Subject: Waiter robot for our dealers

We make service equipment for restaurants and sell it through dealers. They now ask for a robot waiter: a standing figure with a head, a face and arms that holds one tray. It should carry food from the kitchen to a chosen table, speak, show an expression, and go home when a guest touches it at either end of the tray. Owners won't have tracks laid in their floors. We expect to sell 200 a year.

The tray takes 10 kg, has a flat floor of at least 450 x 280 mm, and stands 900 to 1,200 mm high. Guests lean on things, so allow 200 N on its corner. Spilt soup must stay on it.

The robot may be 700 mm wide and 800 mm long, must pass under a 2 m lintel, and has to turn round in a 1.2 m aisle. It runs at 0.7 m/s on the level, takes dry ramps of 5 degrees and joint strips of 5 mm, and works 10 hours on a charge. It recharges overnight, in 8 hours.

It needs an emergency stop to EN 60204-1 that halts it, fully loaded, within 250 mm on a dry level floor. Stopped or switched off, it must roll aside with less than 50 N. Two people load it into a van, so 70 kg is the limit. A dealer's technician must be able to change the battery on site with hand tools, without lifting the robot.

Restaurants will pay about 10,000 dollars. That leaves us 4,000 for parts and labour, and tooling must pay for itself within the first year.

We have machining, sheet metal, welding, woodwork and an assembly hall. Suppliers near us do castings, forgings, every usual kind of plastic and rubber part, springs, electronics, plating and painting.

**Design reasoning**

**A tall figure with its load out in front**

A figure that holds a tray before it has its load in the wrong place. The tray's middle ends up 257 mm ahead of the middle of the base, and 700 mm of width leaves little floor to stand on. So tipping comes first, then grip, then strength.

The simplest base has two driven wheels at the back and castors in front, with no suspension. It turns about its rear axle. With that axle 190 mm further back than the base's middle, the tray's corner sweeps a circle of 1.34 m, which is too much for the aisle. I put the driven wheels in the middle, 448 mm apart, with a castor at each corner. The corner now sweeps 498 mm, a circle of 1.0 m.

The castors stand 330 mm apart across and 380 along. I choose 60 mm wheels. A 100 mm wheel would roll over strips more easily, but its swivel circle grows by 20 mm in radius, and each castor would have to move in by as much. The empty robot weighs 620 N, of which the castors carry 414 N, so they lift at 414 x 0.165 = 68 N m sideways while they trail straight back. With the larger wheels that falls to 60.

For the same reason the bottom plate is 10 mm steel, laser-cut: 13.5 kg at 105 mm above the floor. Aluminium would save almost 9 kg and leave 54 N m. The 5.5 kg battery lies low at the very back, 163 mm behind the axle, which gives 9 N m against the tray. I began with a budget of 54 kg. The pieces add up to about 63.2, and I accept that, because about half of the mass lies in the base. All drive sums use 73 kg loaded.

**Keeping two wheels driving**

Six rigid wheels won't do. At the foot of a 5 degree ramp the middle wheels would hang 8 mm in the air (190 x tan 5° / 2). Each drive therefore sits on a swing arm with 9 mm of travel either way. The spring gives 42 N at 154 mm from the pivot, against 100 mm for the wheel, so 65 N at the tyre. With the drive's own weight it is 103 N.

More would grip better, but it would unload the castors that steady the figure. Instead the pivot does some of the work: it lies 100 mm ahead of the wheel and 52 mm above the floor, so a forward pull adds 0.52 of itself to the tyre's load. On a dry floor (friction 0.7) each tyre pulls 72 / (1 - 0.36) = 113 N. In braking the same geometry takes load away, and the pair slips at about 105 N. I estimate that the rear castors lift at 162 N, or 140 N with the load 100 mm further forward, so the tyres let go first.

A ramp of 5 degrees pulls with 73 x 9.81 x sin 5° = 62 N, or 2.5 N m a wheel, and about 3 with rolling resistance. A bought 100 W servo motor of 0.32 N m on a 30:1 planetary gearhead gives 0.32 x 30 x 0.75 = 7 N m, and its 3,000 rpm make 0.84 m/s on a 160 mm wheel. The gearhead's own two ball bearings carry the wheel. At 200 a year I see no case for designing a gearbox.

**Skins that stay out of the load path**

The price and the first-year payback decide the outside. Injection tools for a skirt almost a metre tall can't be earned back on 200 robots, and hand lay-up costs hours on every one. Skirt, torso, belt, head and shoulder caps are rotomoulded in 3 to 3.5 mm PVC: simple tools, no glued seams, and a surface that takes paint, which polyethylene does badly. Open shapes such as arm halves, hatch, neck, chest shield and tray are thermoformed ABS. Small shaped pieces are printed.

Rotomoulded shells vary in size, so none of them holds the tray. A 40 x 40 x 2 steel mast rises from the decks to a shoulder bar, and 25 x 3 tubes run inside the arms. The skirt hangs from the waist, and pins on its hem slide in forked brackets with 8 mm of float.

The payload puts 98 N x 0.298 m = 29 N m on the shoulders. The guest's 200 N on a front corner is worse: one arm takes 230 N at 472 mm. With its half of the payload that makes 123 N m, or 120 MPa in the tube's 1,022 mm³. The 25 x 8 aluminium bearer under the tray sees 230 x 123 mm over 219 mm³ at its screw hole, 129 MPa. Both stay near half their yield.

The tray is one formed piece with a raised rim. Its four countersunk screws are bedded in silicone, so a spill has no open joint to run through. Four bonded aluminium channels stiffen the floor.

**Seeing, stopping and being pushed**

A bought laser scanner looks out through a slot in the skirt, 203 mm above the floor. The slot gives it a little over half a turn, so three ultrasonic probes watch the back and a fourth looks ahead from the tray. A touch switch stands at each end of the tray. The face is a 32 x 16 red matrix behind a smoked visor, and a loudspeaker sits under the collar.

The emergency stop is category 1. The motors brake first, and 0.8 s later a delayed safety relay drops the drive contactors and the spring-applied brakes. The brakes hold 2 x 0.24 x 30 / 0.08 = 180 N at the floor. They would also lock a parked robot, so a hold-to-run button, fed ahead of the power switch, opens them. The robot parks with a twentieth of its charge left for this: 36 Wh at 10 W, or 3.6 hours.

Fuses, relays and converters stand on a rail on the mast behind the hatch. Two cables climb the mast to a junction block. The tray's leads are laid in the arms before these are closed, and plug in at the tray. Motor leads hang in slack bows for the suspension. The charging socket sits only 170 mm up, so that a pull on the cord slides the robot and doesn't tip it.

**Building it and getting back in**

The base comes first, with castors, side feet, battery housing, scanner, decks and drives. Then come mast, skirt, belt, torso, head, arms and tray. With its leads off, each drive drops out below after three screws: two in its strap and the spring's guide screw. The battery slides out of the back behind eight hatch screws and two keeper screws. The chest shield lifts off magnets.

**Against the brief**

- Serving: not shown yet. Scanner, computer, loudspeaker, face and touch switches are drawn, but the software that finds a table without tracks, speaks, changes the face and goes home at a touch must be written and tried.
- Size: met. 632 wide of 700, 727 long of 800 over probe and hatch, 1,748 high under the 2 m lintel.
- Turning: met, 1.0 m in the 1.2 m aisle.
- Mass: about 63.2 kg by adding up, 6.8 below the limit of 70; to be weighed with edge sensors and the brakes' hand release on.
- Tray: met. Flat floor about 496 x 316 for the 450 x 280 asked, top at 1,070, between 900 and 1,200.
- 10 kg: met. Each arm sees 15 N m, an eighth of the corner case, and two of the floor's channels alone would see 49 x 406 / 4 / 107 mm³ = 46 MPa, a quarter of their yield.
- 200 N on the corner: the arm's tube and the bearer hold by the sums above. The shoulder joint is to be tested, since its M8 screws sit only 15 mm from the edge of the arm's stub. So are the ABS corner outside the bearer and tipping: 200 x 0.26 = 52 N m against an estimated 72.
- Spills: met at rest on the level, where the basin holds about 3.3 litres. Its 20 mm rim keeps back 1.9 litres in normal braking at 0.5 m/s², 1.1 litres on a 5 degree ramp, and about 0.7 in an emergency stop. A 10 mm rim would keep back half a litre in normal braking, and a quarter of as much as this one in the other two cases. These sums leave out the surge, so an emergency stop with soup on the tray is to be tested.
- 0.7 m/s and dry ramps: met. The motors reach 0.84 m/s, and a 5 degree ramp takes 3 of their 7 N m a wheel; it slows to 0.4 m/s on ramps.
- 5 mm strips: the front castors carry about 316 N, less 0.26 of the tyres' pull, and need 0.66 of that, about 179 N. The tyres pull 226 N on a dry floor. To be tested.
- Stop: 0.7² x 73 / (2 x 105) = 170 mm, about 195 with reaction time, against 250 allowed; to be tested.
- 10 hours: met by estimate with a new pack. The 30 Ah pack holds 720 Wh, and with the reserve kept it lasts 720 x 0.95 / 61 = 11.2 hours. A 25 Ah pack would be about 1 kg lighter, but last only 9.3. The 61 W are an estimate, to be measured over a working day. A pack that has lost a tenth of its capacity is down to 10.1 hours, so the maker's ageing figures must set when it is changed.
- Recharging: met with a separate 5 A charger, 30 Ah in little over 6 hours of the 8.
- Rolling aside: estimated at 25 N, half the limit, while the battery can open the brakes; to be tested.
- Battery change: met. Ten screws, turned with hand keys, free the 5.5 kg pack, and the robot stays on its wheels.
- 4,000 dollars, and tooling paid back in a year: not costed. Rotomoulded and formed shells, laser-cut and sawn metal and bought drives serve it, but parts, working hours and tools must be priced for 200 a year before release.

Weak spots: 53 N at the shoulder lifts the castors sideways, or 47 N if they happen to trail inward. A nylon foot beside each wheel then catches the robot. It hangs 12 mm above the floor, because a ramp's crest rises 8 mm between the castors, and a ramp alongside rises 10 mm under the foot's edge, 281 mm from the robot's middle. The robot leans 6 degrees before it stands on the foot. With its centre of mass an estimated 0.45 m up, it then takes 620 N x 0.234 m, less 7 N m for the tyre's spring, or 107 N at the shoulder, to push it over. A quick shove adds swing, so this is to be tested by pushing. On a wet floor the stop from 0.7 m/s takes over 250 mm, a strip needs a run-up, which is still to be worked out and tried, and ramps are out of bounds. The staff therefore choose a wet-floor setting, which bars ramps and holds the robot to 0.5 m/s: 0.5² x 73 / (2 x 68) = 134 mm, about 150 with reaction time. With a truly flat battery the brakes stay shut unless the charger is plugged in, so rolling aside is missed then. Both brakes need a hand release that can be worked from outside the skirt. Nothing senses a floor edge. That need is missed, so stairs must be kept out of the robot's map. Sensors halfway up the skirt, looking down ahead of both front castors and behind both rear ones, must also stop it when an edge is still 350 mm from the castors. Their hoods in the sloping skirt, their leads and their inputs are to be worked out, and tried on dark and shiny floors. With 68 N of grip on a wet floor, 0.7 m/s takes 0.7² x 73 / (2 x 68) = 263 mm to stop, about 290 with reaction time.

Not yet in the model that follows, and holding up its release: edge sensors and the brakes' hand release.

design.py (build123d, millimetres) builds the pieces and their assembly, and ends with product, the parts list, where each made piece names the folder of its shop programs. Part 1 of 4:

FILE: design.py
"""Restaurant waiter robot: a rigid figure with a tray on a sprung two-wheel base. It faces -y; +x is its left."""
import functools
import math
from bisect import bisect
from itertools import accumulate

from build123d import *


# ---------------------------------------------------------------- sizes of the outside
WALL = 3.5
BOND = 0.1
AXLE_Y = -54  # middle of the base
MAST_Y = HEAD_Y = 32

# Rows of an upright shell: z, half width, y of the front, y of the back, fullness (2 is an ellipse).
HEM_Z, SKIRT_TOP, SHELL_EDGE = 20, 968, 8
SKIRT = ((10, 310, -323, 210, 2.95), (55, 316, -323, 214, 2.8), (120, 315, -315, 214, 2.55), (210, 308, -302, 211, 2.4),
         (400, 283, -276, 196, 2.3), (600, 243, -237, 173, 2.2), (800, 187, -182, 138, 2.1), (900, 153, -151, 111, 2.1),
         (978, 121, -122, 84, 2.15))
SLOT_Z, SLOT_H, SLOT_R, SLOT_END_Y = 203, 34, 4, -162
HATCH_W, HATCH_H, HATCH_Z, HATCH_R, HATCH_LAP, HATCH_T, HATCH_GAP = 270, 560, 368, 24, 28, 2.6, 1.1  # opens on battery, drivers, fuses and top deck
HATCH_SCREWS = [(side * (HATCH_W + HATCH_LAP) / 2, HATCH_Z + up) for side in (1, -1) for up in (-225, -75, 75, 225)]
VENT_L, VENT_W, VENTS = 70, 6, [(x, HATCH_Z + up + 14 * k) for x in (-45, 45) for up in (-238, 210) for k in range(3)]
HEM = ((22, 236), (22, 258), (110, 254), (150, 249), (171, 243), (190, 236), (215, 223), (240, 202), (264, 170), (264, 110), (290, 110), (298, 50))  # a quarter of the opening below, with its tabs
TABS = ((0, -246, -90), (0, 246, 90), (274, -132, 0), (274, 132, 0), (-274, -132, 180), (-274, 132, 180))  # screw x, y from the axle, and heading
CONTROL_Z, CONTROL_FLAT, CONTROLS = 790, 2.5, ((36, 22.3), (-10, 19.2), (-44, 19.2))  # a flat over the hatch; height on it and hole of stop, brake release and power switch
CHARGE_AT, CHARGE_FLAT, CHARGE_HOLE = (-210, 170), 0.6, 20.2  # a flat beside the battery, so low that a pull on the cord slides the robot and cannot tip it

BELT_TOP = 1030
BELT = ((960, 109, -109, 73, 2.25), (999, 114, -114, 79, 2.25), (1040, 110, -110, 77, 2.25))
BELT_EDGE, TRIM_T = 6, 3
WAIST_SCREWS = ((48, -30), (-48, -30), (48, 38), (-48, 38))

TORSO = ((1020, 102, -102, 70, 2.3), (1100, 128, -111, 82, 2.35), (1170, 149, -116, 97, 2.4), (1230, 173, -112, 110, 2.5), (1285, 198, -102, 115, 2.55),
         (1322, 195, -88, 110, 2.45), (1345, 169, -76, 104, 2.3), (1361, 132, -65, 100, 2.1), (1377, 99, -47, 95, 2), (1394, 66, -14, 86, 2), (1404, 46, 10, 78, 2))
SHOULDER_X, SHOULDER_Z, SHOULDER_Y, SHOULDER_HOLE = 164, 1285, -13, 50
SHOULDER_PLAY = 2  # between torso and cap, for the scatter of the moulding
COLLAR = ((1340, 75, -52, 86, 2), (1380, 90, -66, 101, 2), (1470, 124, -98, 135, 2), (1520, 143, -116, 154, 2))
RIM_Z, RIM_TILT, RIM_W, RIM_R, RIM_BOND = 1461, 9, 12, 3.5, 0.17
LINING_FLOOR, LINING_T, LINING_HOLE, SOUND_D, SOUND_HOLES = 1400, 2.2, 116, 8, [(x, -40) for x in (-28, -14, 0, 14, 28)]  # floor and holes

# Half outlines, from the top of the middle line down to its bottom: x, z.
SHIELD = ((0, 95), (35, 98), (72, 102), (103, 93), (123, 66), (127, 28), (116, -20), (95, -66), (66, -107), (33, -131), (0, -137))  # in the chest plane
CHEST_Y, CHEST_Z, CHEST_TILT = -80, 1237, 7
SHIELD_CROWN = ((-14, 1.006), (-2, 1.001), (8, 0.997), (15, 0.988), (20.5, 0.955), (25, 0.9), (31, 0.79), (36, 0.65), (39.5, 0.48), (42, 0.25))  # height, share of the outline
SHIELD_PLAY, RING_W, RING_T, SEAT_LAP, SEAT_DEEP, SEAT_SPAN = 0.6, 16, 1, 12, 10, (-92, 78)  # the shield lifts off magnets to open the chest
SEAT_Z = -RIM_BOND - RING_T
MAGNET_D, MAGNET_T, MAGNETS = 10, 3, ((116, 60), (77, -80))
RECESS_W, RECESS_H, RECESS_R, RECESS_FLOOR, RECESS_DRAFT, PANEL_T = 100, 101, 4, 26, 8, 2

HEAD_R, HEAD_Z, HEAD_FLAT = 146, 1602, 139
VISOR = ((0, 72), (50, 71), (95, 64), (119, 50), (127, 32), (120, 5), (96, -26), (52, -49), (0, -56))  # about the head's middle
VISOR_T, REBATE_W = 2, 7
EAR_D, EAR_TOP_D, EAR_H, EAR_CAP_D, EAR_CAP_H = 86, 74, 17, 70, 3
NECK_TOP_D, NECK_FOOT_D, NECK_DIP, NECK_T, EAR_T, HEAD_SCREW_R = 86, 114, 10, 2, 2.5, 28  # the neck hangs from the head and dips freely through the lining
NECK_H = HEAD_Z - HEAD_FLAT - LINING_FLOOR + NECK_DIP

ARM_X, ARM_T, ARM_TOP, ARM_PLAY, ARM_SEAM = 203, 2.6, 1231, 1.1, 0.18
# Sections of an arm, shoulder to fingertips: y, z of the outer edge, y, z of the inner edge, half width, fullness.
ARM = ((38, 1252, -56, 1282, 38, 2), (24, 1208, -61, 1230, 38, 2), (7, 1164, -66, 1180, 37, 2), (-5, 1118, -73, 1132, 36, 2), (-12, 1070, -80, 1088, 35, 2),
       (-17, 1025, -88, 1056, 35, 2), (-33, 985, -100, 1041, 35, 2), (-75, 964, -117, 1031, 35, 2), (-135, 963, -148, 1025, 34, 2), (-200, 968, -200, 1024, 32, 2),
       (-255, 979, -255, 1025, 29, 2.1), (-305, 984, -305, 1025, 28, 2.2), (-346, 982, -346, 1025, 35, 2.3), (-380, 978, -379, 1024, 42, 2.2),
       (-406, 977, -403, 1023, 38, 2.5), (-432, 978, -426, 1021, 38, 2.5), (-455, 982, -448, 1021, 35, 2.4), (-470, 990, -465, 1019, 27, 2.2), (-477, 998, -474, 1014, 16, 2),
       (-479, 1004, -478, 1009, 6, 2))
CAP = ((1218, 118, -66, 68, 2.8), (1245, 124, -70, 74, 2.8), (1275, 127, -72, 77, 2.8), (1302, 122, -67, 74, 2.7), (1322, 111, -58, 68, 2.6), (1336, 93, -47, 59, 2.5),
       (1345, 68, -35, 49, 2.3), (1351, 42, -22, 38, 2.1), (1357, 16, -4, 20, 2))
CAP_X, CAP_Z, CAP_EDGE, CAP_SLOT = 130, 1228, 6, 50

TRAY_W, TRAY_D, TRAY_H, TRAY_R, TRAY_Y, TRAY_TOP = 528, 348, 43, 20, -311, 1070
TRAY_T, TRAY_DEEP, TRAY_LIP, TRAY_SCREW_PITCH, TRAY_SINK = 3.5, 20, 3, 102, 9  # so deep that it keeps back a litre on a ramp
TRAY_DRAFT, TRAY_SLOPE, TRAY_BORDER, TRAY_BEAD, TRAY_COVE = 3, 10, 13.5, 4.5, 3
STIFFENER_W, STIFFENER_H, STIFFENER_T, STIFFENERS = 24, 12, 1.5, [side * y for side in (1, -1) for y in (TRAY_SCREW_PITCH / 2, 125)]  # 10 kg in the middle sag 0.7 mm
TREAD_L, TREAD_W, TREAD_H, TREAD_PITCH = 22, 1.5, 0.5, (32, 13)
BAND_H, BAND_T = 35, 0.8
TOUCH, TOUCH_T, TOUCH_Z, TOUCH_PITCH = 86, 20, 1012, 60  # 86 type wall plate: two holes on its centre line, under a snap-on face
TOUCH_SCREWS, TOUCH_WELL = [(side * TOUCH_PITCH / 2, 0) for side in (1, -1)], 7
TOUCH_GAP, TOUCH_SOCKET, HOOK = 1, -10, (10, 0.8, 10)  # it stands clear of the tray's rim; height of its socket, and the hooks of its face
HANGER_W, HANGER_PITCH = 80, 56  # its bracket is screwed under the tray's bearer: 100 N at the switch's lower edge give 56 MPa
LEAD_PLUG, LEAD_WAY, PROBE_SOCKET = (9, 6, 14), 10, -3.5  # diameter, length inside and outside; it passes the wrist grommet
PROBE_D, PROBE_L, PROBE_Z, PROBE_PITCH, HOLDER_D, HOLDER_L, HOLDER_T, HOLDER_FLUTES = 22, 24, 1043, 40, 29, 21, 3, 16
REAR_PROBES, REAR_Z, REAR_HOLE, REAR_PROUD = (225, -225, 0), 320, 25, 4  # two in the skirt and one in the hatch watch what the scanner cannot

# ---------------------------------------------------------------- sizes of the inside; in the base, y counts from the axle
CLEAR = {3: 3.4, 4: 4.5, 5: 5.5, 6: 6.6, 8: 9}  # ISO 273 clearance holes


def grid(dx, dy, x=0, y=0):
    return [(x + i * dx / 2, y + j * dy / 2) for i in (1, -1) for j in (-1, 1)]


def bolt_circle(d, start=45):
    return [(d / 2 * math.cos(a), d / 2 * math.sin(a)) for a in (math.radians(start + 90 * k) for k in range(4))]


PLATE_Z, PLATE_T, PLATE_CORNERS = 100, 10, ((260, 165), (187, 225))
DRIVE_WINDOW, PLATE_BRIDGE = (-58, 40), 22
PLATE_TOP = PLATE_Z + PLATE_T
DECK_W, DECK_D, DECK_T, DECK_FLANGE, MIDDLE_Z, TOP_Z, WAY_D = 396, 296, 3, 24, 260, 380, 40
MIDDLE_TOP, DECK_TOP = MIDDLE_Z + DECK_T, TOP_Z + DECK_T
MIDDLE_WAYS, TOP_WAY, TOP_NOTCH = ((0, 0), (0, -110)), (0, 22), (280, 40)  # cable ways
PILLAR_FLATS, PILLAR_FACE, PILLARS, STUD_L, TAP_DEEP = 16, 15, grid(340, 268), 15, 18  # hexagon bar, tightened to 20 N m with a spanner
SHEET_T, BRACKET_T = 2, 3  # housings; brackets that are tapped or loaded
CLINCH = {4: (5.4, 7.9)}  # self-clinching nuts: hole, body
RIVET = {4: (6, 6.9, 0.5, 10, 4.5), 5: (7, 10, 1, 14.5, 5.5)}  # rivet nuts: hole, head, its height, length under it, thread
RIVET_HEAD = RIVET[4][2]

CASTORS = grid(330, 380)  # small wheels on blocks reach furthest into the skirt's corners; they swivel 2 clear of the hem
FOOT_X, FOOT_GAP, FOOT_GRIP = 273, 12, 16  # feet beside the wheels catch the robot when it tips sideways; they clear strips and 5 degree ramps
FOOT, FOOT_PITCH = (24, 60, PLATE_Z - FOOT_GAP), 40
FOOT_SCREWS = grid(2 * FOOT_X, FOOT_PITCH)

WHEEL_D, WHEEL_W, WHEEL_X, WHEEL_RIM_D, WHEEL_WEB, WHEEL_PCD = 160, 40, 224, 132, 6, 46
GEAR_X, GEAR_SIDE, GEAR_L, GEAR_PILOT, GEAR_PCD, GEAR_RATIO = 182, 60, 68, 40, 52, 30  # 60 frame planetary gearhead
MOTOR_D, MOTOR_L, MOTOR_FLANGE, MOTOR_PCD, BRAKE_D, BRAKE_L, ENCODER_L = 57, 60, 6, 70, 52, 22, 18
SHAFT_D, SHAFT_SHOULDER, KEY_W, KEY_L, KEY_SEAT, KEY_ROOF = 14, 10, 5, 25, 4, 9.3  # DIN 6885 key and keyways
HUB_D, HUB_BOSS_D, HUB_PILOT_D, HUB_FLANGE, END_WASHER_T = 60, 26, 30, 8, 4
HUB_L = WHEEL_X + WHEEL_WEB / 2 - GEAR_X - SHAFT_SHOULDER
SWING_W, SWING_Z, SWING_T, SWING_LUG, SWING_ANGLE = 56, 18, 4, 12, 5.3  # inside width of the arm, and height of its underside
SWING_X = GEAR_X - SWING_W / 2
PIVOT_Y, PIVOT_Z, PIN_D, BUSH_D, BLOCK = -100, 52, 10, 12, (53.2, 25, 60)  # a tyre's forward pull adds 0.52 of itself to its load, and braking takes as much away
BLOCK_PITCH, STRAP_PITCH, STRAP_L, STRAP_W, STRAP_T = 32, 100, 126, 30, 6  # each drive drops out below on its strap
STRAP_SINK = 13.5  # for ISO 10642 M6: the heads' cones centre block and strap, and so keep the wheels in line
BLOCK_Z = PLATE_Z - STRAP_T - BLOCK[2]
SPRING_X, SPRING_Y, SPRING_Z, SPRING_SEAT = 104, 54, 49, 32
SPRING_D, SPRING_WIRE, SPRING_COILS, SPRING_FREE = 24, 1.8, 7, 81  # 1.4 N/mm, 42 N as fitted; with the drive's weight, 103 N at the tyre, which slips before a castor lifts
SPRING_L = PLATE_Z - SPRING_Z
GUIDE_L, BUFFER_D, BUFFER_L = 70, 18, 36  # the stops of the suspension
GUARD_R, GUARD_W, GUARD_RISE, GUARD_T, GUARD_FLANGE, GUARD_PITCH = 92, 54, 70, 2, (64, 232), 212

BATTERY, BATTERY_Y, STANDOFF_L = (250, 120, 128), 163, 10  # at the very back, against the tray's load
PLUG, PLUG_Z, KEEPER, KEEPER_PITCH, KEEPER_TAP = (16, 8, 16), 205, (120, 90, 10), 90, 12  # the battery slides out once its keeper is off
FOAM, FOAM_GAP = (60, 90, 3), 2  # pads over and beside the battery, squeezed by a third
BATTERY_BACK = BATTERY_Y + BATTERY[1] / 2
HOUSING_W, HOUSING_PITCH = 312, (292, 70)
HOUSING_Z = PLATE_TOP + STANDOFF_L
SCANNER_D, SCANNER_H, SCANNER_FOOT, SCANNER_BEAM, SCANNER_Y, SCANNER_PCD, STAND_PITCH = 72, 41, 22, 31, -176, 56, (114, 48)
SCANNER_Z = SLOT_Z - SCANNER_BEAM
STAY_T, STAY_W, STAY_SCREWS = 3, 30, ((-40, -8), (-40, 8))  # skirt brackets
HEM_PIN, HEM_FLOAT = (10, 20), 8  # the skirt hangs from the waist; pins on its hem slide up, down and outward in the brackets' forks
STAY_Z = HEM_Z + WALL + HEM_FLOAT

DRIVER, DRIVER_AT, DRIVER_PITCH = (76, 118, 34), ((92, 80), (-92, 80)), (50, 108)
RAIL_L, RAIL_Z, RAIL_H, RAIL_PITCH, END_CLAMP = 285, 531, 7.5, 170, 9  # EN 60715 rail 35 x 7.5, upright on the mast's back
RAIL_UNITS = {"Fuse holder-1": 18, "Circuit breaker-1": 18, "Charge fuse-1": 8, "Control fuse-1": 8, "Charge diode-1": 12, "Main relay-1": 18, "Inrush limiter-1": 18,
              "Control terminal-1": 8, "Drive relay-1": 18, "Drive relay-2": 18, "Safety relay-1": 22.5, "Brake terminal-1": 8, "Terminal block-1": 30,
              "Converter 12 V-1": 35, "Converter 5 V-1": 18}  # widths, from below
RAIL_ROW = sum(RAIL_UNITS.values())
RAIL_AT = {name: end - (width + RAIL_ROW) / 2 for (name, width), end in zip(RAIL_UNITS.items(), accumulate(RAIL_UNITS.values()))}
UNIT_L, UNIT_STEP, UNIT_H = 90, 40, 58
COMPUTER, COMPUTER_AT, COMPUTER_PITCH = (116, 112, 36), (-76, -82), (128, 90)
BOARD_T, MAIN_BOARD, MAIN_AT, MAIN_PITCH = 1.6, (120, 90), (72, -86), (110, 80)
MODULE, MODULE_PITCH, RECEIVER_AT, AMPLIFIER_AT = (44, 36, 18), 56, (104, 26), (-104, 26)

TUBE_T, TUBE_R, MAST, MAST_TOP, NECK_TUBE, NECK_FOOT, NECK_END, STUB = 2, 4, 40, 1340, 30, 1222, 1652, 30  # square steel tubes
MAST_Z = DECK_TOP + MAST
NECK_OFF = (NECK_TUBE - MAST) / 2 + TUBE_T + RIVET_HEAD  # its screws draw the neck tube to the mast's front wall; 3 or more are free at the others
REST_PIN, NOTCH_D, NOTCH_Z = (5, 40), 10, MAST_TOP - 1  # a pin in a notch of the mast's rim centres the head and sets its height
REST_Z = NOTCH_Z - (NOTCH_D - REST_PIN[0]) / 2
FLANGE_T, WAIST_PLATE, HEAD_FLANGE_D, WELD_PLAY, NECK_PLAY = 6, (124, 104), 74, 0.8, 3  # a welded plate's hole takes any rolled tube, and is pushed against its front wall
SPACER_D, SPIGOT_D, SPIGOT_L, SPIGOT_HOLE = 20, 10, 2, 11  # the spigots only locate: they are shorter than the thinnest wall, 2.7, so the screws clamp both shells
SHELL_WASHER, DISC_SPRING = (6.4, 18, 1.6), (6.2, 12.5, 0.7)  # 1.5 N m press the disc flat, with 8 MPa on the shell; it keeps over 450 N when the wall settles by 0.15
BACK_PAD, BACK_SPACER, BACK_Z, BACK_PITCH = (25, 6, 60), (16, 50), 1278, 36  # two screws tie a flat on the back to a pad on the mast
BACK_Y, BACK_SCREWS = MAST_Y + MAST / 2 + BACK_PAD[1] + BACK_SPACER[1] + WALL, [BACK_Z + side * BACK_PITCH / 2 for side in (1, -1)]
BAR, BAR_SCREWS, NECK_BOLTS, NECK_WAY = (164, 10, 40), (26, 48, 70), (1234, 1250, 1313), 1372
STUB_START, STUB_END, STUB_R, ACCESS_D, CAP_TAB = 2, ARM_X + 18, 5, 14, (5, 20, 30)
LIMB_T = 3
CORE_D, CORE_R, CORE_DROP, CORE_LEAN, CORE_Z, CORE_END = 25, 50, 50, 13, 1003, -376
SPINE_T, SPINE_SPAN = 8, (1.25, 16.5)  # two spines tie an arm's shell to its core and back its seam, between these sections
PAD_D, PAD_SPIGOT, WRIST_WAY, WRIST_Y, WRIST_TOP = 16, 8, 14, -405, 1023
PADS = (TRAY_Y + TRAY_SCREW_PITCH / 2, TRAY_Y - TRAY_SCREW_PITCH / 2)
TRAY_Z = TRAY_TOP - TRAY_H
BEARER = (25, 330, 8)  # carries the tray's overhang
FLOOR_Z = TRAY_TOP - TRAY_DEEP - TRAY_T
BEARER_Z = FLOOR_Z - STIFFENER_T - BEARER[2]
PAD_L = BEARER_Z - CORE_Z - CORE_D / 2
JUNCTION, JUNCTION_Z, JUNCTION_PITCH, TIES = (80, 36, 24), 1160, 50, (700, 790, 880)
LOOM_WAY, LOOM_Y = (38, 16), -5
SPEAKER, SPEAKER_CUT, SPEAKER_PITCH, SPEAKER_Y, SHELF_Z = 52, 47, 42, -24, 1346
SHELF_SCREWS = [(side * 12, NECK_BOLTS[-1]) for side in (1, -1)]
MIC_AT, MIC_HOLE = (52, -22), 9.8
CHARGE_D, CHARGE_THREAD, CHARGE_L = 20, 13, 19  # GX20 socket
MATRIX, LED_PITCH, FACE_BOARD, FACE_PITCH, FACE_Y, FACE_Z, FACE_SCREWS = (152, 76, 7), 4.75, (172, 76), (162, 40), HEAD_Y - 77, HEAD_Z + 17, (-16, 16)
MATRIX_PITCH, MATRIX_TAP, MATRIX_GAP = (136, 60), 6, 11  # four screws and spacers carry the matrix; its header only plugs in
HEADER_X, HEADER_PINS, HEADER_PITCH, HEADER_SOCKET_H = -28, 10, 2.54, 8.5


# ---------------------------------------------------------------- sculpted bodies
def row_at(rows, z):
    """The row at z, on curves that pass through the given rows and never overshoot them."""
    k = min(max(bisect([r[0] for r in rows], z) - 1, 0), len(rows) - 2)
    h = rows[k + 1][0] - rows[k][0]
    t, out = (z - rows[k][0]) / h, []
    for i in range(1, len(rows[0])):
        before, rate, after = ((rows[j + 1][i] - rows[j][i]) / (rows[j + 1][0] - rows[j][0]) for j in (max(k - 1, 0), k, min(k + 1, len(rows) - 2)))
        p, q = (2 * rate * other / (rate + other) if rate * other > 0 else 0 for other in (before, after))
        out.append((1 + 2 * t) * (1 - t) ** 2 * rows[k][i] + t * (1 - t) ** 2 * h * p + t * t * (3 - 2 * t) * rows[k + 1][i] + t * t * (t - 1) * h * q)
    return out


def oval(turn, fullness):
    c, s = math.cos(turn), math.sin(turn)
    r = (abs(c) ** fullness + abs(s) ** fullness) ** (-1 / fullness)
    return r * c, r * s


def skin_point(rows, z, turn):
    half, front, back, fullness = row_at(rows, z)
    u, v = oval(turn, fullness)
    return Vector(half * u, (front + back) / 2 + (back - front) / 2 * v, z)


def normal(surface, along, turn):
    return (surface(along, turn + 1e-3) - surface(along, turn - 1e-3)).cross(surface(along + 0.05, turn) - surface(along - 0.05, turn)).normalized()


def skin_plane(rows, x, z, side):
    """The tangent plane of a shell at x, z, on its front (side -1) or its back (side 1)."""
    half, _, _, fullness = row_at(rows, z)
    turn = math.atan2(side * (1 - abs(x / half) ** fullness) ** (1 / fullness), x / half)
    return Plane(skin_point(rows, z, turn), z_dir=normal(functools.partial(skin_point, rows), z, turn))


def skirt_flat(x, z, depth):
    """The plane of a flat that is moulded so deep into the skirt's back; its y points up."""
    skin = skin_plane(SKIRT, x, z, 1)
    return Plane(skin.origin, x_dir=Vector(0, 0, 1).cross(skin.z_dir), z_dir=skin.z_dir).offset(-depth)


def ring(points):
    return Wire([Edge.make_spline(points, periodic=True, parameters=list(range(len(points) + 1)))])


def beneath(rows, z, depth):
    """The points at height z that lie so deep under the skin, each with the skin's normal."""
    surface, found = functools.partial(skin_point, rows), []
    for turn in (math.tau * (k / 28 + 0.25) for k in range(28)):
        level = z
        for _ in range(8 if depth else 0):
            level = min(max(z + depth * normal(surface, level, turn).Z, rows[0][0]), rows[-1][0])
        out = normal(surface, level, turn)
        x, y, _ = surface(level, turn) - out * depth
        found.append((Vector(x, y, z), out))
    return found


@functools.cache
def body(rows, wall=0.0, sections=14):
    """A smooth upright solid through the rows, less a wall all round; its ends are cut square."""
    run = [0, *accumulate(math.hypot(b[0] - a[0], b[1] - a[1]) for a, b in zip(rows, rows[1:]))]
    heights = [(s, r[0]) for s, r in zip(run, rows)]
    levels = [row_at(heights, run[-1] * k / (sections - 1))[0] for k in range(sections)]
    return Solid.make_loft([ring([p for p, _ in beneath(rows, z, wall)]) for z in levels])


@functools.cache
def drum(rows, low, high, edge, wall, sections):
    """The same between two heights, closed by flat ends with rounded edges."""
    centres = [beneath(rows, low + edge + (high - low - 2 * edge) * (k / (sections - 1)) ** 1.2, edge) for k in range(sections)]

    def hoop(level, end=0, share=0):
        return ring([p + (out * (1 - share) + Vector(0, 0, end * share)).normalized() * (edge - wall) for p, out in level])

    below = [hoop(centres[0], -1, share) for share in (1, 0.7, 0.5, 0.3, 0)]
    above = [hoop(centres[-1], 1, share) for share in (0, 0.3, 0.5, 0.7, 1)]
    skins = [Shell.make_loft(rings).face() for rings in (below, [hoop(level) for level in centres], above)]
    return Solid(Shell([Face(below[0]), *skins, Face(above[-1])])).fix()


def arm_point(along, turn):
    y0, z0, y1, z1, half, fullness = row_at([(k, *r) for k, r in enumerate(ARM)], along)
    u, v = oval(turn, fullness)
    return Vector(-half * u, (y0 + y1) / 2 + (y0 - y1) / 2 * v, (z0 + z1) / 2 + (z0 - z1) / 2 * v)


@functools.cache
def arm_body(wall=0.0):
    """An arm with its hand about its own middle plane, less a wall."""
    last, rings = len(ARM) - 1, []
    for along in (k / 3 for k in range(3 * last + 1)):
        turns = [math.tau * (k / 22 - 0.5) for k in range(23)]
        points = [arm_point(along, t) - normal(arm_point, along, t) * wall for t in turns]
        if along in (0, last):
            y0, z0, y1, z1 = ARM[int(along)][:4]
            way = Vector(0, z1 - z0, y0 - y1).normalized()
            points = [p - way * ((p - Vector(0, y0, z0)).dot(way) - wall) for p in points]
        rings.append(points)
    skin = Face.make_surface_from_array_of_points(rings, tol=0.05, min_deg=3, max_deg=3)
    ends = [Face(Wire([edge])) for edge in skin.edges().sort_by(SortBy.LENGTH)[:2]]
    return Solid(Shell([skin, *ends])).fix()


def both_sides(half):
    return [*half, *((-x, z) for x, z in half[-2:0:-1])]


def outline(half, inset=0.0, count=48):
    """Points round a symmetric outline in x, z, moved inward by inset."""
    curve = Edge.make_spline([Vector(x, z) for x, z in both_sides(half)], periodic=True)
    spots = [(curve.position_at(k / count), curve.tangent_at(k / count)) for k in range(count)]
    return [(p.X + t.Y * inset, p.Y - t.X * inset) for p, t in spots]


def prism(points, y0, y1):
    """A smooth outline in x, z, drawn from y0 to y1."""
    return Solid.extrude(Face(ring([Vector(x, y0, z) for x, z in points])), (0, y1 - y0, 0))


def visor_outline(inset, radius=HEAD_R):
    """The visor's edge, moved inward along the head's surface, on a ball of that radius."""
    edge = [Vector(x, -math.sqrt(HEAD_R ** 2 - x * x - z * z), z) for x, z in outline(VISOR)]
    moved = [p + (edge[(k + 1) % len(edge)] - edge[k - 1]).cross(p).normalized() * inset for k, p in enumerate(edge)]
    return [(p.X * radius / p.length, p.Z * radius / p.length) for p in moved]


def cushion(wall):
    """The chest shield's crowned body, less a wall."""
    edge, crown = outline(SHIELD, SHIELD_PLAY), [(k, *r) for k, r in enumerate(SHIELD_CROWN)]

    def spot(along, k):
        height, share = row_at(crown, along)
        return Vector(*(share * v for v in edge[k % len(edge)]), height)

    rings = []
    for step in range(2 * len(crown) - 1):
        along = step / 2
        points = [spot(along, k) + (spot(along, k + 1) - spot(along, k - 1)).cross(spot(along + 0.05, k) - spot(along - 0.05, k)).normalized() * wall for k in range(len(edge))]
        rings.append(ring([Vector(p.X, p.Y, points[0].Z) for p in points] if along in (0, len(crown) - 1) else points))
    return Solid.make_loft(rings)


RIM = Plane((0, MAST_Y, RIM_Z)).rotated((RIM_TILT, 0, 0))
CHEST = Plane((0, CHEST_Y, CHEST_Z)).rotated((90 - CHEST_TILT, 0, 0))
HATCH_SEATS = [skin_plane(SKIRT, x, z, 1) for x, z in HATCH_SCREWS]
*SKIRT_PROBES, HATCH_PROBE = [skin_plane(SKIRT, x, REAR_Z, 1).offset(0 if x else HATCH_GAP + HATCH_T) for x in REAR_PROBES]
CONTROL_PANEL, CHARGE_SEAT = skirt_flat(0, CONTROL_Z, CONTROL_FLAT), skirt_flat(*CHARGE_AT, CHARGE_FLAT)
PANEL_HOLES = [*((Plane(CONTROL_PANEL.location * Pos(0, up)), d) for up, d in CONTROLS), (CHARGE_SEAT, CHARGE_HOLE)]
UP = (Align.CENTER, Align.CENTER, Align.MIN)
DOWN = (Align.CENTER, Align.CENTER, Align.MAX)


# ---------------------------------------------------------------- shells
def waist_opening():
    """The way for mast, looms, back pad and shoulder bar through skirt, belt and torso."""
    with BuildSketch() as opening:
        with Locations((0, MAST_Y - 10)):
            Rectangle(60, 78)
        with Locations((0, MAST_Y - MAST / 2 - BAR[1] / 2)):
            Rectangle(BAR[0] + 8, 20)
        fillet(opening.vertices(), 6.5)
    return opening.sketch


def hem_opening():
    with BuildSketch() as opening:
        half = [*HEM, *((x, -y) for x, y in HEM[::-1])]
        Polygon(*[(side * x, AXLE_Y - side * y) for side in (1, -1) for x, y in half], align=None)
        fillet(opening.vertices(), 8.2)
    return opening.sketch


def hatch_outline(lap=0):
    with BuildSketch(Plane.XZ) as hatch:
        with Locations((0, HATCH_Z)):
            RectangleRounded(HATCH_W + 2 * lap, HATCH_H + 2 * lap, HATCH_R + lap)
    return hatch.sketch


def skirt_form(wall=0.0):
    with BuildPart() as form:
        add(drum(SKIRT, HEM_Z, SKIRT_TOP, SHELL_EDGE, wall, 15))
        with Locations(CONTROL_PANEL.offset(-wall), CHARGE_SEAT.offset(-wall)):
            Box(120, 320, 20, align=UP, mode=Mode.SUBTRACT)
    return form.part


def make_skirt():
    with BuildPart() as skirt:
        add(skirt_form())
        add(skirt_form(WALL), mode=Mode.SUBTRACT)
        extrude(hem_opening(), HEM_Z + WALL + 2, dir=(0, 0, 1), mode=Mode.SUBTRACT)
        with BuildSketch(Plane.XY.offset(SKIRT_TOP)):
            add(waist_opening())
            with Locations(*WAIST_SCREWS):
                Circle(SPIGOT_HOLE / 2)
        extrude(amount=WALL + 1, both=True, mode=Mode.SUBTRACT)
        with BuildSketch(Plane.YZ):  # the scanner's window
            with Locations((SLOT_END_Y - 150, SLOT_Z)):
                RectangleRounded(300, SLOT_H, SLOT_R)
        extrude(amount=400, both=True, mode=Mode.SUBTRACT)
        extrude(hatch_outline(), -300, mode=Mode.SUBTRACT)
        with Locations(*HATCH_SEATS):  # for M5 rivet nuts
            Cylinder(RIVET[5][0] / 2, 12, mode=Mode.SUBTRACT)
        with Locations(*SKIRT_PROBES):
            Cylinder(REAR_HOLE / 2, 12, mode=Mode.SUBTRACT)
        for seat, d in PANEL_HOLES:
            with Locations(seat):
                Cylinder(d / 2, 12, mode=Mode.SUBTRACT)
        with Locations(*[(x, AXLE_Y + y, HEM_Z) for x, y, _ in TABS]):
            Cylinder(CLEAR[5] / 2, 10, mode=Mode.SUBTRACT)
    return skirt.part


def make_hatch():
    with BuildPart() as hatch:  # it lies on the rivet nuts' heads
        extrude(hatch_outline(HATCH_LAP), -300)
        add(body(SKIRT, -HATCH_GAP - HATCH_T), mode=Mode.INTERSECT)
        add(body(SKIRT, -HATCH_GAP), mode=Mode.SUBTRACT)
        with BuildSketch(Plane.XZ):
            with Locations(*VENTS):
                SlotOverall(VENT_L, VENT_W)
        extrude(amount=-300, mode=Mode.SUBTRACT)
        with Locations(*HATCH_SEATS):
            Cylinder(CLEAR[5] / 2, 12, mode=Mode.SUBTRACT)
        with Locations(HATCH_PROBE):
            Cylinder(REAR_HOLE / 2, 12, mode=Mode.SUBTRACT)
    return hatch.part


def belt_form(wall=0.0):
    return drum(BELT, SKIRT_TOP, BELT_TOP, BELT_EDGE, wall, 4)


def make_belt():
    with BuildPart() as belt:
        add(belt_form())
        add(belt_form(TRIM_T), mode=Mode.SUBTRACT)
        with BuildSketch():
            add(waist_opening())
            with Locations(*WAIST_SCREWS):
                Circle(SPACER_D / 2 + 0.1)
        extrude(amount=BELT_TOP + 1, mode=Mode.SUBTRACT)
    return belt.part


@functools.cache
def torso_form(wall=0.0):
    """The torso as it is moulded: a lid closes the collar."""
    with BuildPart() as form:
        add(body(TORSO, wall, 36))
        with Locations((0, BACK_Y - wall + 50, BACK_Z)):
            Box(500, 100, 500, mode=Mode.SUBTRACT)
        add(body(COLLAR, wall, 8))
        fillet([e for e in form.edges() if e.length > 300 and COLLAR[0][0] + 10 < (e @ 0.5).Z < TORSO[-1][0]], 3 + max(wall, 0))
        with Locations((0, 0, BELT_TOP + wall)):
            Box(2 * (SHOULDER_X - SHOULDER_PLAY - wall), 400, 600, align=UP, mode=Mode.INTERSECT)
        split(bisect_by=RIM.offset(-wall), keep=Keep.BOTTOM)
        fillet(form.faces().sort_by(Axis.Z)[-1].edges(), 1.5 if wall else RIM_R)
    return form.part


def rim_face(inset):
    return body(COLLAR, inset, 8).split(RIM, Keep.BOTTOM).faces().sort_by(Axis.Z)[-1]


def collar_mouth():
    return rim_face(RIM_W - LINING_T - 0.8)


def shield_outline(inset):
    return Face(ring([Vector(*p) for p in outline(SHIELD, inset)]))


def chest_opening():
    return CHEST * shield_outline(-BOND / 2)


def make_torso():
    with BuildPart() as torso:
        add(torso_form())
        add(torso_form(WALL), mode=Mode.SUBTRACT)
        extrude(collar_mouth(), WALL + 1, dir=(0, 0, 1), both=True, mode=Mode.SUBTRACT)
        extrude(chest_opening().moved(Location(CHEST.z_dir * -12)), 70, dir=CHEST.z_dir, mode=Mode.SUBTRACT)
        with BuildSketch(Plane.XY.offset(BELT_TOP)):
            add(waist_opening())
            with Locations(*WAIST_SCREWS):
                Circle(SPIGOT_HOLE / 2)
        extrude(amount=WALL + 1, both=True, mode=Mode.SUBTRACT)
        with Locations((0, SHOULDER_Y, SHOULDER_Z)):
            Cylinder(SHOULDER_HOLE / 2, 400, rotation=(0, 90, 0), mode=Mode.SUBTRACT)
        with BuildSketch(Plane.XZ.offset(-BACK_Y)):
            with Locations(*[(0, z) for z in BACK_SCREWS]):  # wide, for the scatter of the moulding
                Circle(SPIGOT_D / 2)
        extrude(amount=WALL + 1, both=True, mode=Mode.SUBTRACT)
    return torso.part


def shield_form(wall=0.0):
    with BuildPart() as form:
        add(cushion(wall))
        with BuildPart(mode=Mode.SUBTRACT) as recess:
            with BuildSketch(Plane.XY.offset(RECESS_FLOOR - wall)):
                grow = wall * math.tan(math.radians(45 - RECESS_DRAFT / 2))
                RectangleRounded(RECESS_W + 2 * grow, RECESS_H + 2 * grow, RECESS_R + grow)
            extrude(amount=30, taper=-RECESS_DRAFT)
            fillet(recess.edges().group_by(Axis.Z)[0], 0.5 + wall)
        crown = form.faces().filter_by(GeomType.BSPLINE).sort_by(SortBy.AREA)[-1]
        fillet([e for e in crown.edges() if min((e @ 0).Z, (e @ 1).Z) > RECESS_FLOOR], ARM_T + 1 - wall)
    return form.part


def make_chest_shield():
    with BuildPart() as shield:
        add(shield_form())
        split(bisect_by=Plane.XY)
        add(shield_form(ARM_T), mode=Mode.SUBTRACT)
    return shield.part


def make_shield_ring():
    with BuildPart() as keeper:
        extrude(shield_outline(SHIELD_PLAY), RING_T, dir=(0, 0, 1))
        extrude(shield_outline(RING_W), RING_T, dir=(0, 0, 1), mode=Mode.SUBTRACT)
    return keeper.part


@functools.cache
def make_left_shield_seat():
    """A ledge behind the chest opening, shaped to the torso's inside."""
    low, high = SEAT_SPAN
    with BuildPart() as seat:
        extrude(shield_outline(-SEAT_LAP), 40, both=True)
        with Locations((100, (low + high) / 2, -SEAT_DEEP)):
            Box(200, high - low, 60, align=UP, mode=Mode.INTERSECT)
        add(CHEST.to_local_coords(body(TORSO, WALL + BOND, 36)), mode=Mode.INTERSECT)
        extrude(shield_outline(RING_W), 50, both=True, mode=Mode.SUBTRACT)
        extrude(Pos(0, 0, SEAT_Z) * shield_outline(-SHIELD_PLAY), 50, dir=(0, 0, 1), mode=Mode.SUBTRACT)
        with Locations(*[(x, y, SEAT_Z) for x, y in MAGNETS]):
            Cylinder(MAGNET_D / 2 + BOND, MAGNET_T + BOND, align=DOWN, mode=Mode.SUBTRACT)
    return seat.part


def make_right_shield_seat():
    return mirrored(make_left_shield_seat())


def make_recess_panel():
    with BuildPart() as panel:
        with BuildSketch():
            RectangleRounded(RECESS_W - 2, RECESS_H - 2, RECESS_R)
        extrude(amount=PANEL_T)
    return panel.part


def funnel(grow=0.0):
    """The hollow of the collar, grown outward."""
    with BuildPart() as hollow:
        add(body(COLLAR, RIM_W - grow, 8))
        split(bisect_by=Plane.XY.offset(LINING_FLOOR - grow))
        fillet(hollow.faces().sort_by(Axis.Z)[0].edges(), 5 + grow)
    return hollow.part


def lining_flange():
    return Pos(RIM.z_dir * RIM_BOND) * rim_face(RIM_R)


def make_collar_lining():
    with BuildPart() as lining:
        add(funnel(LINING_T))
        extrude(lining_flange(), 10, dir=RIM.z_dir)
        split(bisect_by=RIM.offset(RIM_BOND + LINING_T), keep=Keep.BOTTOM)
        add(funnel(), mode=Mode.SUBTRACT)
        fillet(lining.faces().filter_by(GeomType.PLANE).sort_by(Axis(RIM.origin, RIM.z_dir))[-1].inner_wires()[0].edges(), LINING_T)
        with BuildSketch(Plane.XY.offset(LINING_FLOOR)):
            with Locations((0, MAST_Y)):
                Circle(LINING_HOLE / 2)
            with Locations(*SOUND_HOLES):
                Circle(SOUND_D / 2)
            with Locations(MIC_AT):
                Circle(MIC_HOLE / 2)
        extrude(amount=LINING_T + 1, both=True, mode=Mode.SUBTRACT)
    return lining.part


def neck_form(wall=0.0):
    """The neck hangs from z = 0."""
    foot, top = NECK_FOOT_D / 2 - wall, NECK_TOP_D / 2 - wall
    with BuildPart() as form:
        with BuildSketch(Plane.XZ):
            with BuildLine():
                ThreePointArc((foot, -NECK_H), ((foot + top) / 2 + 2, -NECK_H / 2), (top, 0))
                Polyline((top, 0), (0, 0), (0, -NECK_H), (foot, -NECK_H))
            make_face()
        revolve()
        with Locations((0, 0, -wall)):
            Cylinder(NECK_FOOT_D, 2 * NECK_H, align=DOWN, mode=Mode.INTERSECT)
        fillet(form.edges().sort_by(Axis.Z)[-1], 2 * NECK_T - wall)
    return form.part


def neck_openings(play, hole):
    """The way for the neck tube, and the holes of the head's four screws."""
    with BuildSketch() as openings:
        with Locations((0, NECK_OFF + WELD_PLAY / 2)):
            RectangleRounded(NECK_TUBE + play, NECK_TUBE + play, TUBE_R)
        with Locations(*bolt_circle(2 * HEAD_SCREW_R, 0)):
            Circle(hole / 2)
    return openings.sketch


def make_neck():
    with BuildPart() as neck:
        add(neck_form())
        add(neck_form(NECK_T), mode=Mode.SUBTRACT)
        extrude(neck_openings(NECK_PLAY, CLEAR[5]), -NECK_T, mode=Mode.SUBTRACT)
    return neck.part


@functools.cache
def head_form(wall=0.0):
    deep = VISOR_T + BOND
    with BuildPart() as form:
        Sphere(HEAD_R - wall, rotation=(90, 90, 0))
        with BuildPart(mode=Mode.SUBTRACT):  # the visor's rebate, which shows inside as a ramp
            steps = [(visor_outline(inset, r), r) for inset, r in ((-0.2 * wall, HEAD_R - wall - deep - 1), (-1.35 * wall, HEAD_R - wall + 1))]
            ramp = [ring([Vector(x, -math.sqrt(r * r - x * x - z * z), z) for x, z in edge]) for edge, r in steps]
            first, last = (ring([Vector(x, y, z) for x, z in edge]) for (edge, _), y in zip(steps, (-10, -200)))
            add(Solid.make_loft([first, *ramp, last], ruled=True))
            Sphere(HEAD_R - wall - deep, rotation=(90, 90, 0), mode=Mode.SUBTRACT)
        with Locations((0, 0, wall - HEAD_FLAT)):  # flats for ears and neck
            Box(2 * (HEAD_FLAT - wall), 400, 400, align=UP, mode=Mode.INTERSECT)
    return form.part


def head_window():
    return visor_outline(REBATE_W, HEAD_R - VISOR_T - BOND)


def make_head():
    with BuildPart() as head:
        add(head_form())
        add(head_form(WALL), mode=Mode.SUBTRACT)
        add(prism(head_window(), -200, -10), mode=Mode.SUBTRACT)
        extrude(Plane.XY.offset(-HEAD_FLAT) * neck_openings(NECK_PLAY, CLEAR[5]), WALL + 1, both=True, mode=Mode.SUBTRACT)
    return head.part


def visor_edge():
    return visor_outline(0.6, HEAD_R - VISOR_T)


def make_visor():
    with BuildPart() as visor:
        add(prism(visor_edge(), -200, -10))
        Sphere(HEAD_R, rotation=(90, 90, 0), mode=Mode.INTERSECT)
        Sphere(HEAD_R - VISOR_T, rotation=(90, 90, 0), mode=Mode.SUBTRACT)
    return visor.part


def make_ear_ring():
    foot, top, bore = EAR_D / 2, EAR_TOP_D / 2, EAR_CAP_D / 2 - 6
    with BuildPart() as ear:
        with BuildSketch(Plane.XZ) as profile:
            Polygon((foot, 0), (top, EAR_H), (bore, EAR_H), (bore, EAR_H - EAR_T), (top - 2, EAR_H - EAR_T), (foot - EAR_T, 0), align=None)
            fillet(profile.vertices().group_by(Axis.Y)[-1].sort_by(Axis.X)[-1], 2)
        revolve()
    return ear.part


def make_ear_cap():
    with BuildPart() as cap:
        Cone(EAR_CAP_D / 2, EAR_CAP_D / 2 - 0.1, EAR_CAP_H, align=UP)
        fillet(cap.edges().sort_by(Axis.Z)[-1], 2)
        Cylinder(EAR_CAP_D / 2 - 6.1, EAR_T, align=DOWN)  # spigot in the ring
        with Locations((0, 0, EAR_CAP_H - EAR_T)):
            Cone(EAR_CAP_D / 2 - 8, EAR_CAP_D / 2 - 8.2, 2 * EAR_CAP_H, align=DOWN, mode=Mode.SUBTRACT)
    return cap.part


@functools.cache
def cap_form(wall=0.0):
    with BuildPart() as form:
        with Locations((CAP_X, 0, 0)):
            add(body(CAP, wall, 22))
        split(bisect_by=Plane.XY.offset(CAP_Z + wall))
        fillet(form.faces().sort_by(Axis.Z)[0].edges(), CAP_EDGE - wall)
        split(bisect_by=Plane.YZ.offset(SHOULDER_X + wall))
        if wall:  # the powder fills the inside corner
            fillet(form.faces().sort_by(Axis.X)[0].edges(), 1.2)
    return form.part


def armhole():
    """The outline of the upper arm's end, which leans inside the cap, with play."""
    points = []
    for turn in (math.tau * (k / 24 + 0.5) for k in range(24)):
        level = CAP_Z + (ARM_TOP - CAP_Z) * (1 + math.sin(turn)) / 2
        along = min((k / 100 for k in range(150)), key=lambda a: abs(arm_point(a, turn).Z - level))
        p = arm_point(along, turn) + normal(arm_point, along, turn) * ARM_PLAY
        points.append(Vector(ARM_X + p.X, p.Y, CAP_Z - 1))
    return Face(ring(points))


@functools.cache
def make_left_shoulder_cap():
    with BuildPart() as cap:
        add(cap_form())
        add(cap_form(TRIM_T), mode=Mode.SUBTRACT)
        extrude(armhole(), TRIM_T + 2, dir=(0, 0, 1), mode=Mode.SUBTRACT)
        with BuildSketch(Plane.YZ.offset(SHOULDER_X)):  # it drops over the shoulder stub
            with Locations((SHOULDER_Y, CAP_Z)):
                RectangleRounded(CAP_SLOT, 2 * (SHOULDER_Z + STUB / 2 + 4 - CAP_Z), 6)
        extrude(amount=12, both=True, mode=Mode.SUBTRACT)
    return cap.part


def mirrored(piece):
    with BuildPart() as other:
        mirror(piece, Plane.YZ)
    return other.part


def make_right_shoulder_cap():
    return mirrored(make_left_shoulder_cap())


@functools.cache
def make_left_arm_half():
    """The +x half of either arm."""
    with BuildPart() as half:
        add(arm_body())
        with Locations((50 + ARM_SEAM / 2, 0, ARM_TOP)):
            Box(100, 1200, 600, align=DOWN, mode=Mode.INTERSECT)
        add(arm_body(ARM_T), mode=Mode.SUBTRACT)
        with BuildSketch(Plane.XY.offset(CORE_Z)):  # under the tray
            with Locations(*[(0, y) for y in PADS]):
                Circle(PAD_D / 2 + 0.1)
            with Locations((0, WRIST_Y)):
                Circle(WRIST_WAY / 2)
        extrude(amount=40, mode=Mode.SUBTRACT)
    return half.part


def make_right_arm_half():
    return mirrored(make_left_arm_half())

def spine_edge(side):
    """y, z along the inside of an arm's outer (1) or inner (-1) edge, where a spine's corners meet it."""
    points = []
    for along in (k / 4 for k in range(round(4 * SPINE_SPAN[0]), round(4 * SPINE_SPAN[1]) + 1)):
        turn = side * math.acos(SPINE_T / 2 / (abs(arm_point(along, 0).X) - ARM_T))
        _, y, z = arm_point(along, turn) - normal(arm_point, along, turn) * (ARM_T + BOND)
        points.append((y, z))
    return points


@functools.cache
def spine_outlines():
    """What the core leaves of an arm's middle plane: the inner spine, and the outer one, which runs on into the hand."""
    with BuildSketch(Plane.YZ) as plane:
        with BuildLine():
            outer, inner = Spline(*spine_edge(1)), Spline(*spine_edge(-1))
            Line(outer @ 0, inner @ 0)
            Line(outer @ 1, inner @ 1)
        make_face()
        with BuildLine():
            FilletPolyline(*core_corners()[:-1], (WRIST_Y, CORE_Z), radius=CORE_R)
            offset(amount=CORE_D / 2 + BOND)
        make_face(mode=Mode.SUBTRACT)
        with Locations(((PADS[0] + WRIST_Y) / 2, CORE_Z)):  # room for the tray pads and the wrist grommet
            Rectangle(PADS[0] - WRIST_Y + CORE_D + 2 * BOND, 40, align=(Align.CENTER, Align.MIN), mode=Mode.SUBTRACT)
    return plane.sketch.faces().sort_by(SortBy.AREA)


def arm_spine(k):
    with BuildPart() as spine:
        extrude(Pos(-SPINE_T / 2, 0, 0) * spine_outlines()[k], SPINE_T, dir=(1, 0, 0))
    return spine.part


def make_inner_spine():
    return arm_spine(0)


def make_outer_spine():
    return arm_spine(1)


# ---------------------------------------------------------------- tray
TRAY_WAY = Plane((0, -TRAY_D / 2, PROBE_Z + PROBE_SOCKET - TRAY_Z), z_dir=(0, 1, 0))  # for the probe's plug, through rim and band
BAND_SEAT, TRAY_SCREWS = BAND_T + BOND / 2, grid(2 * ARM_X, TRAY_SCREW_PITCH)


def tray_outline(inset):
    with BuildSketch() as edge:
        RectangleRounded(TRAY_W - 2 * inset, TRAY_D - 2 * inset, TRAY_R - inset)
    return edge.sketch


def treads():
    """Staggered rows of short non-slip grooves in the tray's floor, clear of its screws."""
    places = [((k - 7 + (row % 2 - 0.5) / 2) * TREAD_PITCH[0], (row - 12) * TREAD_PITCH[1]) for row in range(25) for k in range(15)]
    return [(x, y) for x, y in places if abs(abs(x) - ARM_X) > 17 or abs(abs(y) - TRAY_SCREW_PITCH / 2) > 7]


def tray_form(wall=0.0, plinth=0):
    """The tray as it is formed, less a wall: a drafted block with a basin in its top."""
    lean, slope = math.radians(TRAY_DRAFT), math.radians(TRAY_SLOPE)
    foot = BAND_SEAT + wall / math.cos(lean) - (TRAY_H - TRAY_BEAD + plinth) * math.tan(lean)
    with BuildPart() as form:
        extrude(Pos(0, 0, -plinth) * tray_outline(foot), TRAY_H - wall + plinth, taper=TRAY_DRAFT)
        floor = Pos(0, 0, TRAY_H - TRAY_DEEP - wall) * tray_outline(TRAY_BORDER - wall * math.tan(math.pi / 4 - slope / 2))
        with BuildPart(mode=Mode.SUBTRACT) as basin:
            extrude(floor, TRAY_DEEP + 1, taper=-TRAY_SLOPE)
            fillet(basin.edges().group_by(Axis.Z)[0], TRAY_COVE + wall)
        fillet(form.edges().group_by(Axis.Z)[-1], TRAY_BEAD - wall)
    return form.part


def make_tray():
    floor = TRAY_H - TRAY_DEEP
    with BuildPart() as tray:
        add(tray_form())
        add(tray_form(TRAY_T, 1), mode=Mode.SUBTRACT)
        for inset, low in ((0, 0), (BAND_SEAT, TRAY_LIP)):  # the lip, and over it the band's upright seat
            with BuildSketch(Plane.XY.offset(low)):
                add(tray_outline(-TRAY_T))
                add(tray_outline(inset), mode=Mode.SUBTRACT)
            extrude(amount=TRAY_H, mode=Mode.SUBTRACT)
        with Locations(TRAY_WAY):
            Cylinder(LEAD_WAY / 2, 12, mode=Mode.SUBTRACT)
        with Locations(*[(x, y, floor) for x, y in TRAY_SCREWS]):
            CounterSinkHole(CLEAR[4] / 2, TRAY_SINK / 2, TRAY_T + 1, 90)
        with BuildSketch(Plane.XY.offset(floor)):
            with Locations(*treads()):
                SlotOverall(TREAD_L, TREAD_W)
        extrude(amount=-TREAD_H, mode=Mode.SUBTRACT)
    return tray.part


def make_tray_band():
    """A strip round the tray, whose ends meet behind the probe holder."""
    with BuildPart() as band:
        with BuildSketch(Plane.XY.offset(TRAY_LIP)):
            add(tray_outline(0))
            add(tray_outline(BAND_T), mode=Mode.SUBTRACT)
            with Locations((-PROBE_PITCH / 4, -TRAY_D / 2)):
                Rectangle(1, 10, mode=Mode.SUBTRACT)
        extrude(amount=BAND_H)
        with Locations(TRAY_WAY):
            Cylinder(LEAD_WAY / 2, 12, mode=Mode.SUBTRACT)
    return band.part


def make_tray_stiffener():
    """A channel under the floor, which hangs from z = 0; the ends of its web lie on the bearers."""
    inside = STIFFENER_W / 2 - STIFFENER_T
    with BuildPart() as stiffener:
        extrude(Plane.YZ * folded([(-inside, -STIFFENER_H), (-inside, -STIFFENER_T), (inside, -STIFFENER_T), (inside, -STIFFENER_H)], STIFFENER_T), ARM_X - BEARER[0] / 2 - 2, both=True)
        Box(2 * ARM_X + BEARER[0], 2 * (inside - STIFFENER_T) - 1, STIFFENER_T, align=DOWN)
        with GridLocations(2 * ARM_X, 0, 2, 1):
            Hole(CLEAR[4] / 2)
    return stiffener.part


def make_probe_holder():
    with BuildPart() as holder:
        with BuildSketch() as flange:
            Polygon((0, -HOLDER_D / 2 - 2), (PROBE_PITCH / 2 + 22, 0), (0, HOLDER_D / 2 + 2), (-PROBE_PITCH / 2 - 22, 0), align=None)
            fillet(flange.vertices().filter_by_position(Axis.X, -1, 1), HOLDER_D / 2)
            fillet(flange.vertices().filter_by_position(Axis.Y, -1, 1), 8)
        extrude(amount=HOLDER_T)
        Cylinder(HOLDER_D / 2, HOLDER_L, align=UP)
        chamfer(holder.edges().sort_by(Axis.Z)[-1], 2.5)
        with BuildSketch(Plane.XY.offset(2 * HOLDER_T)):  # shallow flutes
            with PolarLocations(HOLDER_D / 2 + 2.1, HOLDER_FLUTES, 180 / HOLDER_FLUTES):
                Circle(2.5)
        extrude(amount=HOLDER_L, mode=Mode.SUBTRACT)
        Hole(PROBE_D / 2 + 0.1)
        with GridLocations(PROBE_PITCH, 0, 2, 1):
            Hole(CLEAR[3] / 2)
    return holder.part


# ---------------------------------------------------------------- base and frame
def holes(*groups):
    """A sketch of round holes; each group is a diameter and its places."""
    with BuildSketch() as pattern:
        for d, places in groups:
            with Locations(*places):
                Circle(d / 2)
    return pattern.sketch


def folded(points, t):
    """The section of a sheet of thickness t that lies to the left of the points; its bends have an inside radius of t."""
    line = [Vector(p) for p in points]
    ways = [(b - a).normalized() for a, b in zip(line, line[1:])]
    lefts = [Vector(-w.Y, w.X) for w in ways]
    other = [p + (a + b) * (t / (1 + a.dot(b))) for p, a, b in zip(line, [lefts[0], *lefts], [*lefts, lefts[-1]])]
    with BuildSketch() as section:
        Polygon(*line, *other[::-1], align=None)
        for k in range(1, len(line) - 1):
            turns_left = ways[k - 1].cross(ways[k]).Z > 0
            fillet(section.vertices().sort_by_distance(line[k])[0], 2 * t if turns_left else t)
            fillet(section.vertices().sort_by_distance(other[k])[0], t if turns_left else 2 * t)
    return section.sketch


STAYS = [Location((x, y), heading) for x, y, heading in TABS]
STAY_HOLES = [tuple((place * Pos(*p)).position)[:2] for place in STAYS for p in STAY_SCREWS]
BLOCK_SCREWS, STRAP_SCREWS = ([(side * SWING_X + end * pitch / 2, PIVOT_Y) for side in (1, -1) for end in (1, -1)] for pitch in (BLOCK_PITCH, STRAP_PITCH))
GUIDES = [(side * SPRING_X, SPRING_Y) for side in (1, -1)]
KEEPER_HOLES, PLATE_BACK = [(side * KEEPER_PITCH / 2, 0) for side in (1, -1)], PLATE_CORNERS[1][1]
SCANNER_SCREWS = [(x, SCANNER_Y + y) for x, y in bolt_circle(SCANNER_PCD)]
GUARD_SCREWS, HOUSING_SCREWS, STAND_SCREWS = grid(2 * WHEEL_X, GUARD_PITCH), grid(*HOUSING_PITCH, 0, BATTERY_Y), grid(*STAND_PITCH, 0, SCANNER_Y)
DRIVER_SCREWS = [p for at in DRIVER_AT for p in grid(*DRIVER_PITCH, *at)]
PLATE_M5 = STAY_HOLES + GUARD_SCREWS + HOUSING_SCREWS + STAND_SCREWS
COMPUTER_SCREWS, MAIN_SCREWS = grid(*COMPUTER_PITCH, *COMPUTER_AT), grid(*MAIN_PITCH, *MAIN_AT)
MODULE_SCREWS = [(x + side * MODULE_PITCH / 2, y) for x, y in (RECEIVER_AT, AMPLIFIER_AT) for side in (1, -1)]


def make_bottom_plate():
    (wide, near), (narrow, far) = PLATE_CORNERS
    with BuildPart() as plate:
        with BuildSketch() as blank:
            Polygon((wide, near), (narrow, far), (-narrow, far), (-wide, near), (-wide, -near), (-narrow, -far), (narrow, -far), (wide, -near), align=None)
            Rectangle(2 * FOOT_X + FOOT[0] + 2, FOOT[1] + 20)  # ears for the side feet
            with GridLocations(2 * WHEEL_X - 10, 0, 2, 1):  # wheels
                Rectangle(WHEEL_W + 20, WHEEL_D + 16, mode=Mode.SUBTRACT)
            with Locations((0, sum(DRIVE_WINDOW) / 2)), GridLocations(WHEEL_X + PLATE_BRIDGE / 2, 0, 2, 1):  # gearheads and motors
                Rectangle(WHEEL_X - PLATE_BRIDGE / 2, DRIVE_WINDOW[1] - DRIVE_WINDOW[0], mode=Mode.SUBTRACT)
            fillet(blank.vertices(), 6)
        extrude(amount=PLATE_T)
        extrude(holes((CLEAR[8], PILLARS), (8, GUIDES), (6, CASTOR_SCREWS + STRAP_SCREWS + FOOT_SCREWS), (5, PLATE_M5)), PLATE_T, mode=Mode.SUBTRACT)
        extrude(holes((12, SCANNER_SCREWS)), PLATE_T, mode=Mode.SUBTRACT)  # for the key to the scanner's screws
        extrude(Plane.XZ.offset(-far) * Pos(0, PLATE_T / 2) * holes((5, KEEPER_HOLES)), KEEPER_TAP, mode=Mode.SUBTRACT)
        extrude(Plane.XZ.offset(-far) * Pos(0, PLATE_T / 2) * holes((4.2, KEEPER_HOLES)), KEEPER_TAP + 3.6, mode=Mode.SUBTRACT)
    return plate.part


def make_middle_deck():
    with BuildPart() as deck:
        extrude(Plane.XZ * folded([(-DECK_W / 2, DECK_T - DECK_FLANGE), (-DECK_W / 2, 0), (DECK_W / 2, 0), (DECK_W / 2, DECK_T - DECK_FLANGE)], DECK_T), DECK_D / 2, both=True)
        extrude(holes((CLEAR[8], PILLARS), (WAY_D, MIDDLE_WAYS), (CLINCH[4][0], DRIVER_SCREWS)), DECK_T, mode=Mode.SUBTRACT)
    return deck.part


def make_top_deck():
    with BuildPart() as deck:
        with BuildSketch() as blank:
            Rectangle(DECK_W, DECK_D)
            with Locations((0, DECK_D / 2)):
                Rectangle(*TOP_NOTCH, align=(Align.CENTER, Align.MAX), mode=Mode.SUBTRACT)
            fillet(blank.vertices(), 10)
        extrude(amount=DECK_T)
        extrude(holes((CLEAR[8], PILLARS), (WAY_D, [TOP_WAY]), (CLINCH[4][0], COMPUTER_SCREWS), (3, MAIN_SCREWS + MODULE_SCREWS)), DECK_T, mode=Mode.SUBTRACT)
    return deck.part


def pillar(length):
    """Hexagon bar with chamfered corners and M8 in both ends."""
    face, corner = PILLAR_FACE / 2, PILLAR_FLATS
    with BuildPart() as bar:
        with BuildSketch():
            RegularPolygon(PILLAR_FLATS / 2, 6, major_radius=False)
        extrude(amount=length)
        with BuildSketch(Plane.XZ):
            Polygon((0, 0), (face, 0), (corner, corner - face), (corner, length - corner + face), (face, length), (0, length), align=None)
        revolve(mode=Mode.INTERSECT)
        with Locations(Plane.XY.offset(length), Plane.YX):
            Cylinder(4, TAP_DEEP, align=DOWN, mode=Mode.SUBTRACT)
            Cylinder(3.4, TAP_DEEP + 4, align=DOWN, mode=Mode.SUBTRACT)
    return bar.part


def make_lower_pillar():
    return pillar(MIDDLE_Z - PLATE_TOP)


def make_upper_pillar():
    return pillar(TOP_Z - MIDDLE_TOP)


def make_castor_block():
    with BuildPart() as block:
        Box(CASTOR_PL, CASTOR_PW, CASTOR_BLOCK, align=UP)
        with GridLocations(CASTOR_HX, CASTOR_HY, 2, 2):
            Hole(CLEAR[6] / 2)
    return block.part


def make_side_foot():
    with BuildPart() as foot:
        Box(*FOOT, align=UP)
        chamfer(foot.edges().group_by(Axis.Z)[0], 4)
        with GridLocations(0, FOOT_PITCH, 1, 2):
            Hole(CLEAR[6] / 2)
            Cylinder(5.5, FOOT[2] - FOOT_GRIP, align=UP, mode=Mode.SUBTRACT)  # for the screw's head and its key
    return foot.part


def make_spring():
    with BuildPart() as spring:
        Cylinder(SPRING_D / 2, SPRING_L, align=UP)
        Hole(SPRING_D / 2 - SPRING_WIRE)
    return spring.part


def make_pivot_block():
    with BuildPart() as block:
        Box(*BLOCK, align=UP)
        with Locations(*[Plane((side * BLOCK[0] / 2, 0, PIVOT_Z - BLOCK_Z), z_dir=(side, 0, 0)) for side in (1, -1)]):  # H7 for the bushes
            CounterSinkHole(BUSH_D / 2, BUSH_D / 2 + 0.5, counter_sink_angle=90)
        with Locations((0, 0, BLOCK[2])), GridLocations(BLOCK_PITCH, 0, 2, 1):
            Cylinder(3, 14, align=DOWN, mode=Mode.SUBTRACT)
            Cylinder(2.5, 18, align=DOWN, mode=Mode.SUBTRACT)
    return block.part


STRAP_SEATS = [Plane((side * pitch / 2, 0, z), z_dir=(0, 0, way)) for pitch, z, way in ((BLOCK_PITCH, STRAP_T, 1), (STRAP_PITCH, 0, -1)) for side in (1, -1)]
